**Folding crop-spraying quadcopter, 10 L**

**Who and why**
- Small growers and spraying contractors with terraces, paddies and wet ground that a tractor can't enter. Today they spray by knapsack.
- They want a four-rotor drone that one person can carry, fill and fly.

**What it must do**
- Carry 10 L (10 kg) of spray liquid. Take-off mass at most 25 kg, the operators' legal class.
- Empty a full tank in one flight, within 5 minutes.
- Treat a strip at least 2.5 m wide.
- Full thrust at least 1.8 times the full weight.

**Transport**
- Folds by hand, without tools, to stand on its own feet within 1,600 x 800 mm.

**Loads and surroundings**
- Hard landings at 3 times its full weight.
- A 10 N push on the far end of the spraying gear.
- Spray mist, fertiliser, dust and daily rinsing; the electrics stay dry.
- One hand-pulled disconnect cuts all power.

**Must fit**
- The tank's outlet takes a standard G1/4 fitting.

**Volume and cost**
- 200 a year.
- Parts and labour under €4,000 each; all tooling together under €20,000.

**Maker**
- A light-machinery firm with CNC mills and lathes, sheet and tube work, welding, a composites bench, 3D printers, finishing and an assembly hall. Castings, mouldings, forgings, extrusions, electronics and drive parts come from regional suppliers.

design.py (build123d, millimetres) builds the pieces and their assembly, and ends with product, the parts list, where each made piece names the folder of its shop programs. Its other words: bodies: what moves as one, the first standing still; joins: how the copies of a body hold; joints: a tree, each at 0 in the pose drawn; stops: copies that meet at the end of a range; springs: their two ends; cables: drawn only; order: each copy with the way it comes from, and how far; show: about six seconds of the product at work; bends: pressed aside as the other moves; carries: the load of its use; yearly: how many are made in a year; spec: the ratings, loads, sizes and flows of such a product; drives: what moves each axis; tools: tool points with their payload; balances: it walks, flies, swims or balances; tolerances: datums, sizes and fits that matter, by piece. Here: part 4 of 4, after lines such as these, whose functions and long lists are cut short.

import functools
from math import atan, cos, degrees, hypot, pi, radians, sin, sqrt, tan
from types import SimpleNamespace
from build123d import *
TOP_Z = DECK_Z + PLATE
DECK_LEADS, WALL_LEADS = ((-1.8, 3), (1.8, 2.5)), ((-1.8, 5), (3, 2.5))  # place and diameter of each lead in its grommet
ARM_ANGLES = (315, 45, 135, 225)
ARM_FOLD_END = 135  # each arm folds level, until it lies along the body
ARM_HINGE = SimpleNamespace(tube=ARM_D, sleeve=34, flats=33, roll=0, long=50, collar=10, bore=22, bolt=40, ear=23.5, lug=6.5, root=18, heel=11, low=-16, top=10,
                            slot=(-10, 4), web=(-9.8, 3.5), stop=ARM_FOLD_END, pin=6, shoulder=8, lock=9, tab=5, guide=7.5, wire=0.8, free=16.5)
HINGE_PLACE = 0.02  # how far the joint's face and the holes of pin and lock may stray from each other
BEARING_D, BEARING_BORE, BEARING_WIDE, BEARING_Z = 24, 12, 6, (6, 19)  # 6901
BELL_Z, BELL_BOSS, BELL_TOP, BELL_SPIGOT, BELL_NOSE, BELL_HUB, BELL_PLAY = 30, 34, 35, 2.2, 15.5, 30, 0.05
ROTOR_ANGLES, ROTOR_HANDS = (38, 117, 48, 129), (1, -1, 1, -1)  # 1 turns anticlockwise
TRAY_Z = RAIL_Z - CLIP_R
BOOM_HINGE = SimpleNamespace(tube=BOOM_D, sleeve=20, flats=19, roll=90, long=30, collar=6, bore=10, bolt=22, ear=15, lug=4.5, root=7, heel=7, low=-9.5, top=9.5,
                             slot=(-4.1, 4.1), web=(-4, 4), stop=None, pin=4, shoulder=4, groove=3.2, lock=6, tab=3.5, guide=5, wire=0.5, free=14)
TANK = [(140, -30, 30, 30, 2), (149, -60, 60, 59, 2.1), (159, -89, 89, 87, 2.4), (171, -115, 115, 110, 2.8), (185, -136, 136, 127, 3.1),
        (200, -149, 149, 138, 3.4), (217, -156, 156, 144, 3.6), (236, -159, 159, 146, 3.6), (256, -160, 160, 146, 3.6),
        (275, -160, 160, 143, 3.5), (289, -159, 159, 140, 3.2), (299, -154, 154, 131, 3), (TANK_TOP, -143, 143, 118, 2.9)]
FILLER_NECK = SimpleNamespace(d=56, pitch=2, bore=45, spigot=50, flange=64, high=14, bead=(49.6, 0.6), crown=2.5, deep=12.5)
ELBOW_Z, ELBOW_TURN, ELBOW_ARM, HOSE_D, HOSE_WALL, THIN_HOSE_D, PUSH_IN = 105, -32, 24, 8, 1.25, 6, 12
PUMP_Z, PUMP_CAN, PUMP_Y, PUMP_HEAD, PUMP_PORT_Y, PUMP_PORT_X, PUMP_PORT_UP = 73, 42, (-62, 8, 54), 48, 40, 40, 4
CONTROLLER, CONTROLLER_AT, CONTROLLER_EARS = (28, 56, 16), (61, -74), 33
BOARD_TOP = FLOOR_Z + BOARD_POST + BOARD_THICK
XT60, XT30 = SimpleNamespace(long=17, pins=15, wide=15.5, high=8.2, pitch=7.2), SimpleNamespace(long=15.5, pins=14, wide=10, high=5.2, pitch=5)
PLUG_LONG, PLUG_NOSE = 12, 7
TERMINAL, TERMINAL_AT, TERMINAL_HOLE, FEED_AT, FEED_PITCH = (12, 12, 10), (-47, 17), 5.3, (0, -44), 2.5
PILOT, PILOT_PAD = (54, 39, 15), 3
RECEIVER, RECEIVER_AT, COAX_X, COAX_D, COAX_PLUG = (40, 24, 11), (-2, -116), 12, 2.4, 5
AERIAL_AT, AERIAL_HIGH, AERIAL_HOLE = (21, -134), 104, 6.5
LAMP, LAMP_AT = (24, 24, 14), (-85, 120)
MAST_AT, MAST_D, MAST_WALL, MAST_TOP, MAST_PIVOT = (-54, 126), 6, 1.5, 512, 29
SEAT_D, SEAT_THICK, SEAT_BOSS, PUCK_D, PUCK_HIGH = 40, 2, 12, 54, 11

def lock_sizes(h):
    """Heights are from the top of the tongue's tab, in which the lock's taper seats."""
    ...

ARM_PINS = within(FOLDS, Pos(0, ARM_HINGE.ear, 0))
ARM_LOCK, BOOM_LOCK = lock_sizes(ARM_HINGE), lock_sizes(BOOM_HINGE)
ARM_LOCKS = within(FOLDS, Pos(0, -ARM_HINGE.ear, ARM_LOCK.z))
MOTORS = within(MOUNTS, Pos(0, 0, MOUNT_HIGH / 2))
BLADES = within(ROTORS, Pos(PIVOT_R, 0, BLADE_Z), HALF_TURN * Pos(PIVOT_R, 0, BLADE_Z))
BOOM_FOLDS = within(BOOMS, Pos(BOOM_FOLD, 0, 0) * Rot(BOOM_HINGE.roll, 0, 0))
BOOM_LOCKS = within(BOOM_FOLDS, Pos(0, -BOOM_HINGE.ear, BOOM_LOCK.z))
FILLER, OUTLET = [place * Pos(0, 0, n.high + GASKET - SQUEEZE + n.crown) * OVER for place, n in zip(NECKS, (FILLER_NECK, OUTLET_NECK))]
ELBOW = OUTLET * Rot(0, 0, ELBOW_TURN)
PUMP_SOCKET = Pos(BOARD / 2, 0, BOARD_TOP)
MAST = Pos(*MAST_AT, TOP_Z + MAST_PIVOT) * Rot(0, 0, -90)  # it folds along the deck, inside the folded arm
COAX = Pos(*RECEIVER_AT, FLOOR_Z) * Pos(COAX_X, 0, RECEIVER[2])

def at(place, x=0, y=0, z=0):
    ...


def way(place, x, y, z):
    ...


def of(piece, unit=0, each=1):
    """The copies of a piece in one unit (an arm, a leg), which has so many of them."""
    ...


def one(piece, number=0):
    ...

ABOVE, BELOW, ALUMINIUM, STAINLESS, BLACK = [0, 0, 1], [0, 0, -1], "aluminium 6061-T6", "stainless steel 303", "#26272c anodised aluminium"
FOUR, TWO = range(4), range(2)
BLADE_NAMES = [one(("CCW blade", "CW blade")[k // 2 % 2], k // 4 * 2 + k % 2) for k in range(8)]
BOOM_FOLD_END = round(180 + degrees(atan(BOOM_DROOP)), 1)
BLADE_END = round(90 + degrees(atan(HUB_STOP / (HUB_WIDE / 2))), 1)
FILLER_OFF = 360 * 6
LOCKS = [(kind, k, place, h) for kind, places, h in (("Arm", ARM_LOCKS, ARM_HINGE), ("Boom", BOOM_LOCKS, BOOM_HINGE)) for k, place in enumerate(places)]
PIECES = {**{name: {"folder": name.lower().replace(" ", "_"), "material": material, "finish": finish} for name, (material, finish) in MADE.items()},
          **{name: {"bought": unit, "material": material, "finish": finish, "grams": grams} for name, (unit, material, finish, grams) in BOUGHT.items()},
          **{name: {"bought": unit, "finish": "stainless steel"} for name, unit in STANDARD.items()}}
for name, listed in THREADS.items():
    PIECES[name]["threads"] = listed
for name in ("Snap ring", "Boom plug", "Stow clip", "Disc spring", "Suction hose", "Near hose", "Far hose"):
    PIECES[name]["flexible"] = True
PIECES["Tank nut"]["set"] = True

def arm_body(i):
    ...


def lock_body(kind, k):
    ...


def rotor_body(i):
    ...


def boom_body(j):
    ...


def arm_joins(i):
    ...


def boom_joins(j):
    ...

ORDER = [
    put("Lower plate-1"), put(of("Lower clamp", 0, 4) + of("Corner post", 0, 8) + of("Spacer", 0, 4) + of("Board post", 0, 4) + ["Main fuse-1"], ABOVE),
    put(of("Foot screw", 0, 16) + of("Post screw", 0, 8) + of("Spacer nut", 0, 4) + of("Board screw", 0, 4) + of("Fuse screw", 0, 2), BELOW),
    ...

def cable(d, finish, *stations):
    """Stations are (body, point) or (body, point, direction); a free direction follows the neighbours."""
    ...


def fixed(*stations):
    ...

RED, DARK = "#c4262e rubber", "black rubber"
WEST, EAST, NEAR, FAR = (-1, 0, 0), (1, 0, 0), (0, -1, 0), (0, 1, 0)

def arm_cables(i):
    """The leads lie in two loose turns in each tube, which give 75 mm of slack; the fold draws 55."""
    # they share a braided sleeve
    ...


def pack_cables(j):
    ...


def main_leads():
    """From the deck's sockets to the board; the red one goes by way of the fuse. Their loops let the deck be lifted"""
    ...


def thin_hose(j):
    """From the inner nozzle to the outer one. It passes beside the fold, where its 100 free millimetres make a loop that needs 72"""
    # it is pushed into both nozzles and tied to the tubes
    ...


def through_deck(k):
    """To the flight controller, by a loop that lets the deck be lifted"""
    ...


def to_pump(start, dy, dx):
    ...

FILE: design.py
# Rails and their loads:
#   44.4 V, 73 A in hover and 200 A for seconds: two 6S packs in series through the red link plug, which is the isolator and cuts every drive;
#       8 AWG through the keyed deck sockets and the 200 A fuse to the board's main terminals. A divider on the board tells the flight controller the voltage.
#   Rotor motors 1 to 4: board, XT60, 12 AWG pair in the arm (50 A at most), 80 A controller, MR60, three phase wires; a signal pair from the flight controller.
#       They have no brake or encoder. A radio disarm or a failsafe stops them and the pump.
#   12 V, 5 A: board, 5 A fuse, XT30, twin lead to the pump controller's voltage reducer, twin lead to the pump; a signal lead from the flight controller.
#   5 V, 1 A of 3: the board's 2 A fuse and regulator, to the flight controller, which feeds the receiver, the satellite receiver and the status lamp by their leads.
CABLES = [
    *[lead for i in FOUR for lead in arm_cables(i)], *[lead for j in TWO for lead in [*pack_cables(j), thin_hose(j)]], *main_leads(),
    cable(DECK_LEADS[0][1], DARK, ("mast", at(Pos(*MAST_AT, MAST_TOP + 3.5), -PUCK_D / 2), (-1, 0, -0.5)), *fixed((-130, 160, 432), (-121, 90, 388)), *through_deck(0)),
    cable(DECK_LEADS[1][1], DARK, *fixed(((LAMP_AT[0] - LAMP[0] / 2, LAMP_AT[1], TOP_Z + 7), WEST), (-112, 100, 370), (-108, 76, 376)), *through_deck(1)),
    *[cable(1.6, finish, *fixed(((FEED_AT[0] + x, FEED_AT[1], BOARD_TOP), ABOVE), ((x, -34, 330), FAR), ((x, -PILOT[1] / 2, 330), FAR)))
      for x, finish in ((-FEED_PITCH, RED), (0, DARK), (FEED_PITCH, "white rubber"))],
    *[cable(1.2, finish, *fixed(((x, RECEIVER_AT[1] + RECEIVER[1] / 2, 315), FAR), ((x, -56, 327), FAR), ((x, -PILOT[1] / 2, 329), FAR)))
      for x, finish in ((5.2, DARK), (6.5, RED), (7.8, "white rubber"))],
    cable(1.8, DARK, *fixed(((*AERIAL_AT, TOP_Z - 9), BELOW), (32, -120, 338), ((42, -88, 336), FAR), ((18, -66, 336), WEST), ((-6, -88, 336), NEAR), (3, -108, 335),
                            (at(COAX, z=COAX_PLUG), BELOW))),  # its loop lets the deck be lifted
    cable(WALL_LEADS[0][1], DARK, *to_pump(at(PUMP_SOCKET, PLUG_LONG, 0, XT30.high / 2), WALL_LEADS[0][0], 6)),
    cable(WALL_LEADS[1][1], DARK, *to_pump((PILOT[0] / 2, -8, 329), WALL_LEADS[1][0], -6)),
    cable(4, DARK, *fixed(((CONTROLLER_AT[0] - 9, CONTROLLER_AT[1] - CONTROLLER[1] / 2, TRAY_Z + 11), NEAR), ((34, -122, 70), WEST), ((8, -96, PUMP_Z), FAR), ((8, PUMP_Y[0], PUMP_Z), FAR)))]


def stowed(i, turns=0):
    """Before an arm folds, its lock is pulled, its hub is turned across it, and both blades are laid back along it."""
    across = (ARM_ANGLES[i] - ROTOR_ANGLES[i]) % 180 - 90
    back = (ARM_ANGLES[i] - ROTOR_ANGLES[i] - across) % 360 - 180
    return {f"arm lock {i + 1}": ARM_LOCK.stroke, f"rotor {i + 1}": 360 * turns + across * ROTOR_HANDS[i], f"blade {2 * i + 1}": back, f"blade {2 * i + 2}": -back}


JOINTS = [
    *[joint for i in FOUR for joint in (
        {"name": f"arm lock {i + 1}", "type": "slide", "on": "frame", "moves": f"arm lock {i + 1}", "at": at(ARM_LOCKS[i], z=ARM_HINGE.guide / 2), "axis": ABOVE,
         "range": [0, ARM_LOCK.stroke]},
        {"name": f"arm fold {i + 1}", "type": "hinge", "on": "frame", "moves": f"arm {i + 1}", "at": at(ARM_PINS[i]), "axis": ABOVE,
         "range": [0, ARM_FOLD_END], "after": stowed(i), "holds_by": [one("Arm lock", i), one("Arm tongue", i)]},
        {"name": f"rotor {i + 1}", "type": "hinge", "on": f"arm {i + 1}", "moves": f"rotor {i + 1}", "at": at(MOTORS[i], z=BEARING_Z[1]), "axis": [0, 0, ROTOR_HANDS[i]]})],
    *[{"name": f"blade {k + 1}", "type": "hinge", "on": f"rotor {k // 2 + 1}", "moves": f"blade {k + 1}", "at": at(BLADES[k]), "axis": ABOVE,
       "range": [-BLADE_END, BLADE_END], "holds_by": [one("Blade washer", 2 * k + 1), BLADE_NAMES[k]]} for k in range(8)],
    *[joint for j in TWO for joint in (
        {"name": f"boom lock {j + 1}", "type": "slide", "on": "frame", "moves": f"boom lock {j + 1}", "at": at(BOOM_LOCKS[j], z=BOOM_HINGE.guide / 2),
         "axis": way(BOOM_LOCKS[j], 0, 0, 1), "range": [0, BOOM_LOCK.stroke]},
        {"name": f"boom fold {j + 1}", "type": "hinge", "on": "frame", "moves": f"boom tip {j + 1}", "at": at(BOOM_FOLDS[j], y=BOOM_HINGE.ear), "axis": way(BOOM_FOLDS[j], 0, 0, 1),
         "range": [0, BOOM_FOLD_END], "after": {f"boom lock {j + 1}": BOOM_LOCK.stroke}, "holds_by": [one("Boom lock", j), one("Boom tongue", j)]})],
    {"name": "mast fold", "type": "hinge", "on": "frame", "moves": "mast", "at": at(MAST), "axis": way(MAST, -1, 0, 0), "range": [0, 90], "holds_by": ["Mast base-1", "Mast foot-1"]},
    {"name": "pump", "type": "hinge", "on": "frame", "moves": "pump rotor", "at": [0, 0, PUMP_Z], "axis": [0, 1, 0]},
    {"name": "filler", "type": "screw", "on": "frame", "moves": "filler cap", "at": at(FILLER), "axis": ABOVE, "pitch": FILLER_NECK.pitch, "range": [0, FILLER_OFF], "comes_out": True}]


def turning(turns):
    return {**{f"rotor {i + 1}": 360 * turns for i in FOUR}, "pump": 360 * turns}


def unlocked(share, turns):
    return {name: value if name.startswith("rotor") else value * share for i in FOUR for name, value in stowed(i, turns).items()}


def each(joint, count, value):
    return {f"{joint} {k + 1}": value for k in count}


# the booms fold before the arms, which then lie over them
SHOW = [{"move": turning(5), "seconds": 2.6, "steady": True}, {"move": each("boom lock", TWO, BOOM_LOCK.stroke), "seconds": 0.2},
        {"move": {**each("boom fold", TWO, BOOM_FOLD_END), "mast fold": 90, **unlocked(1, 5)}, "seconds": 1}, {"move": each("arm fold", FOUR, ARM_FOLD_END), "seconds": 1},
        {"move": each("arm fold", FOUR, 0), "seconds": 0.8}, {"move": {**each("boom fold", TWO, 0), "mast fold": 0, **unlocked(0, 5)}, "seconds": 0.8},
        {"move": each("boom lock", TWO, 0), "seconds": 0.2}]


def hinge_tolerances(h, pin_z, lock_r, lock_z):
    """The joint's face and the holes of pin and lock are held to each other, so that any tongue locks in any fork."""
    face, pin, lock = [0, 0, -(h.bore + h.flats) / 4], [h.pin / 2, h.ear, pin_z], [round(lock_r, 3), -h.ear, lock_z]
    return {"general": "ISO 2768-mK", "datums": [pin, lock], "features": [{"at": face, "place": HINGE_PLACE}, {"at": lock, "position": 2 * HINGE_PLACE}]}


TOLERANCES = {name: entry for kind, h in (("Arm", ARM_HINGE), ("Boom", BOOM_HINGE)) for name, entry in (
    (f"{kind} fork", hinge_tolerances(h, h.top - 1, h.lock / 2, 0)), (f"{kind} tongue", hinge_tolerances(h, 0, lock_sizes(h).taper(-h.tab / 2), h.low + h.tab / 2)))}

product = {
    "name": "Folding crop-spraying quadcopter, 10 L",
    "yearly": 200,
    "pieces": PIECES,
    "bodies": {"frame": ["Lower plate-1"], **{f"arm {i + 1}": arm_body(i) for i in FOUR}, **{f"rotor {i + 1}": rotor_body(i) for i in FOUR},
               **{f"blade {k + 1}": [name] for k, name in enumerate(BLADE_NAMES)}, **{f"arm lock {i + 1}": lock_body("Arm", i) for i in FOUR},
               **{f"boom tip {j + 1}": boom_body(j) for j in TWO}, **{f"boom lock {j + 1}": lock_body("Boom", j) for j in TWO},
               "mast": ["Mast foot-1", "Mast-1", "Antenna seat-1", "Antenna-1"], "pump rotor": ["Pump rotor-1"], "filler cap": ["Filler cap-1", "Filler gasket-1", "Vent-1"]},
    "joins": [*[join for i in FOUR for join in arm_joins(i)], *[join for j in TWO for join in boom_joins(j)],
              *[[clip, rail, "clamp"] for k, rail in enumerate(("Rail-1", "Rail-2", "Side rail-1")) for clip in of("Rail clip", k, 2)],
              *[[nut, "Tank-1", "crimp"] for nut in of("Tank nut", 0, 4)], ["Tank strap-1", "Tank-1", "tie"], ["Filler neck-1", "Tank-1", "weld"], ["Outlet neck-1", "Tank-1", "weld"],
              ["Vent-1", "Filler cap-1", "snap"], ["Strainer-1", "Filler neck-1", "rests"],
              ["Filler gasket-1", "Filler cap-1", "press"],  # it is sprung in behind the cap's thread
              # the hoses are held by the collets of push-in fittings
              *[[f"{name} hose-1", end, "press"] for name, ends in (("Suction", ("Elbow-1", "Pump-1")), ("Link", ("Pump-1", "Hose tee-1")), ("Near", ("Hose tee-1", "Inner nozzle-1")),
                                                                    ("Far", ("Hose tee-1", "Inner nozzle-2"))) for end in ends],
              ["Pump socket-1", "Power board-1", "solder"], ["Plus socket-1", "Deck-1", "snap"], ["Power socket-1", "Deck-1", "snap"],
              # plugs hold by their sprung contacts
              *[[f"{name} plug-1", f"{name} socket-1", "press"] for name in ("Pump", "Plus", "Power")], ["Aerial plug-1", "Receiver-1", "press"],
              ["Deck grommet-1", "Deck-1", "snap"], ["Wall grommet-1", "Cable wall-1", "snap"], ["Mast-1", "Mast foot-1", "glue"], ["Mast-1", "Antenna seat-1", "glue"],
              # pads, the deck's seal and avionics are stuck on with double-sided tape, and peel off
              ["Damping pad-1", "Power board-1", "glue"], ["Flight controller-1", "Damping pad-1", "glue"], ["Receiver-1", "Lower plate-1", "glue"],
              ["Status lamp-1", "Deck-1", "glue"], ["Deck seal-1", "Deck-1", "glue"], ["Antenna-1", "Antenna seat-1", "glue"]],
    "joints": JOINTS,
    "stops": [*[{"joint": f"arm fold {i + 1}", "at": end, "between": [one("Arm tongue", i), one("Arm fork", i)]} for i in FOUR for end in (0, ARM_FOLD_END)],
              *[{"joint": f"{kind.lower()} lock {k + 1}", "at": end, "between": [one(f"{kind} lock", k), one(f"{kind} {half}", k)]}
                for kind, k, _, h in LOCKS for end, half in ((0, "tongue"), (lock_sizes(h).stroke, "fork"))],
              *[{"joint": f"boom fold {j + 1}", "at": 0, "between": [one("Boom tongue", j), one("Boom fork", j)]} for j in TWO],
              *[{"joint": f"boom fold {j + 1}", "at": BOOM_FOLD_END, "between": [one("Nozzle key", 2 * j + 1), one("Boom root", j)]} for j in TWO],
              *[{"joint": f"blade {k + 1}", "at": end, "between": [name, one("Hub", k // 2)]} for k, name in enumerate(BLADE_NAMES) for end in (-BLADE_END, BLADE_END)],
              *[{"joint": "mast fold", "at": end, "between": ["Mast foot-1", "Mast base-1"]} for end in (0, 90)]],
    "springs": [{"copy": one(f"{kind} spring", k), "from": ["frame", at(place, z=lock_sizes(h).roof)], "to": [f"{kind.lower()} lock {k + 1}", at(place, z=h.guide)]}
                for kind, k, place, h in LOCKS],
    "bends": [[one("Stow clip", j), one("Boom tip", j)] for j in TWO],
    "drives": [*[{"joint": f"rotor {i + 1}", "by": [one("Stator", i), one("Magnet ring", i)], "rated": 2.4, "peak": 4, "speed": 30000} for i in FOUR],
               {"joint": "pump", "by": ["Pump-1", "Pump rotor-1"], "rated": 0.13, "peak": 0.2, "speed": 18000}],
    "tools": [{"on": "Tank-1", "at": [0, 0, 238], "payload_kg": 10}],
    "balances": True,
    "tolerances": TOLERANCES,
    "cables": CABLES,
    "order": ORDER,
    "show": SHOW,
    "carries": [{"on": ["Tank-1"], "newtons": 100}],
    "spec": {"grams": 12600, "volts": 44.4, "watts": 3200, "mates": [["Outlet cap-1", "G1/4"]],
             "loads": [{"on": one("Bell", i), "newtons": 125, "way": ABOVE, "at": at(MOTORS[i], z=BELL_TOP)} for i in FOUR],
             "flows": [{"of": "water", "bar": 0.02, "in": [0, 0, TANK[1][0]], "out": at(ELBOW, ELBOW_ARM - 2, 0, ELBOW_Z - OUTLET.position.Z), "bore": 3}]},
}
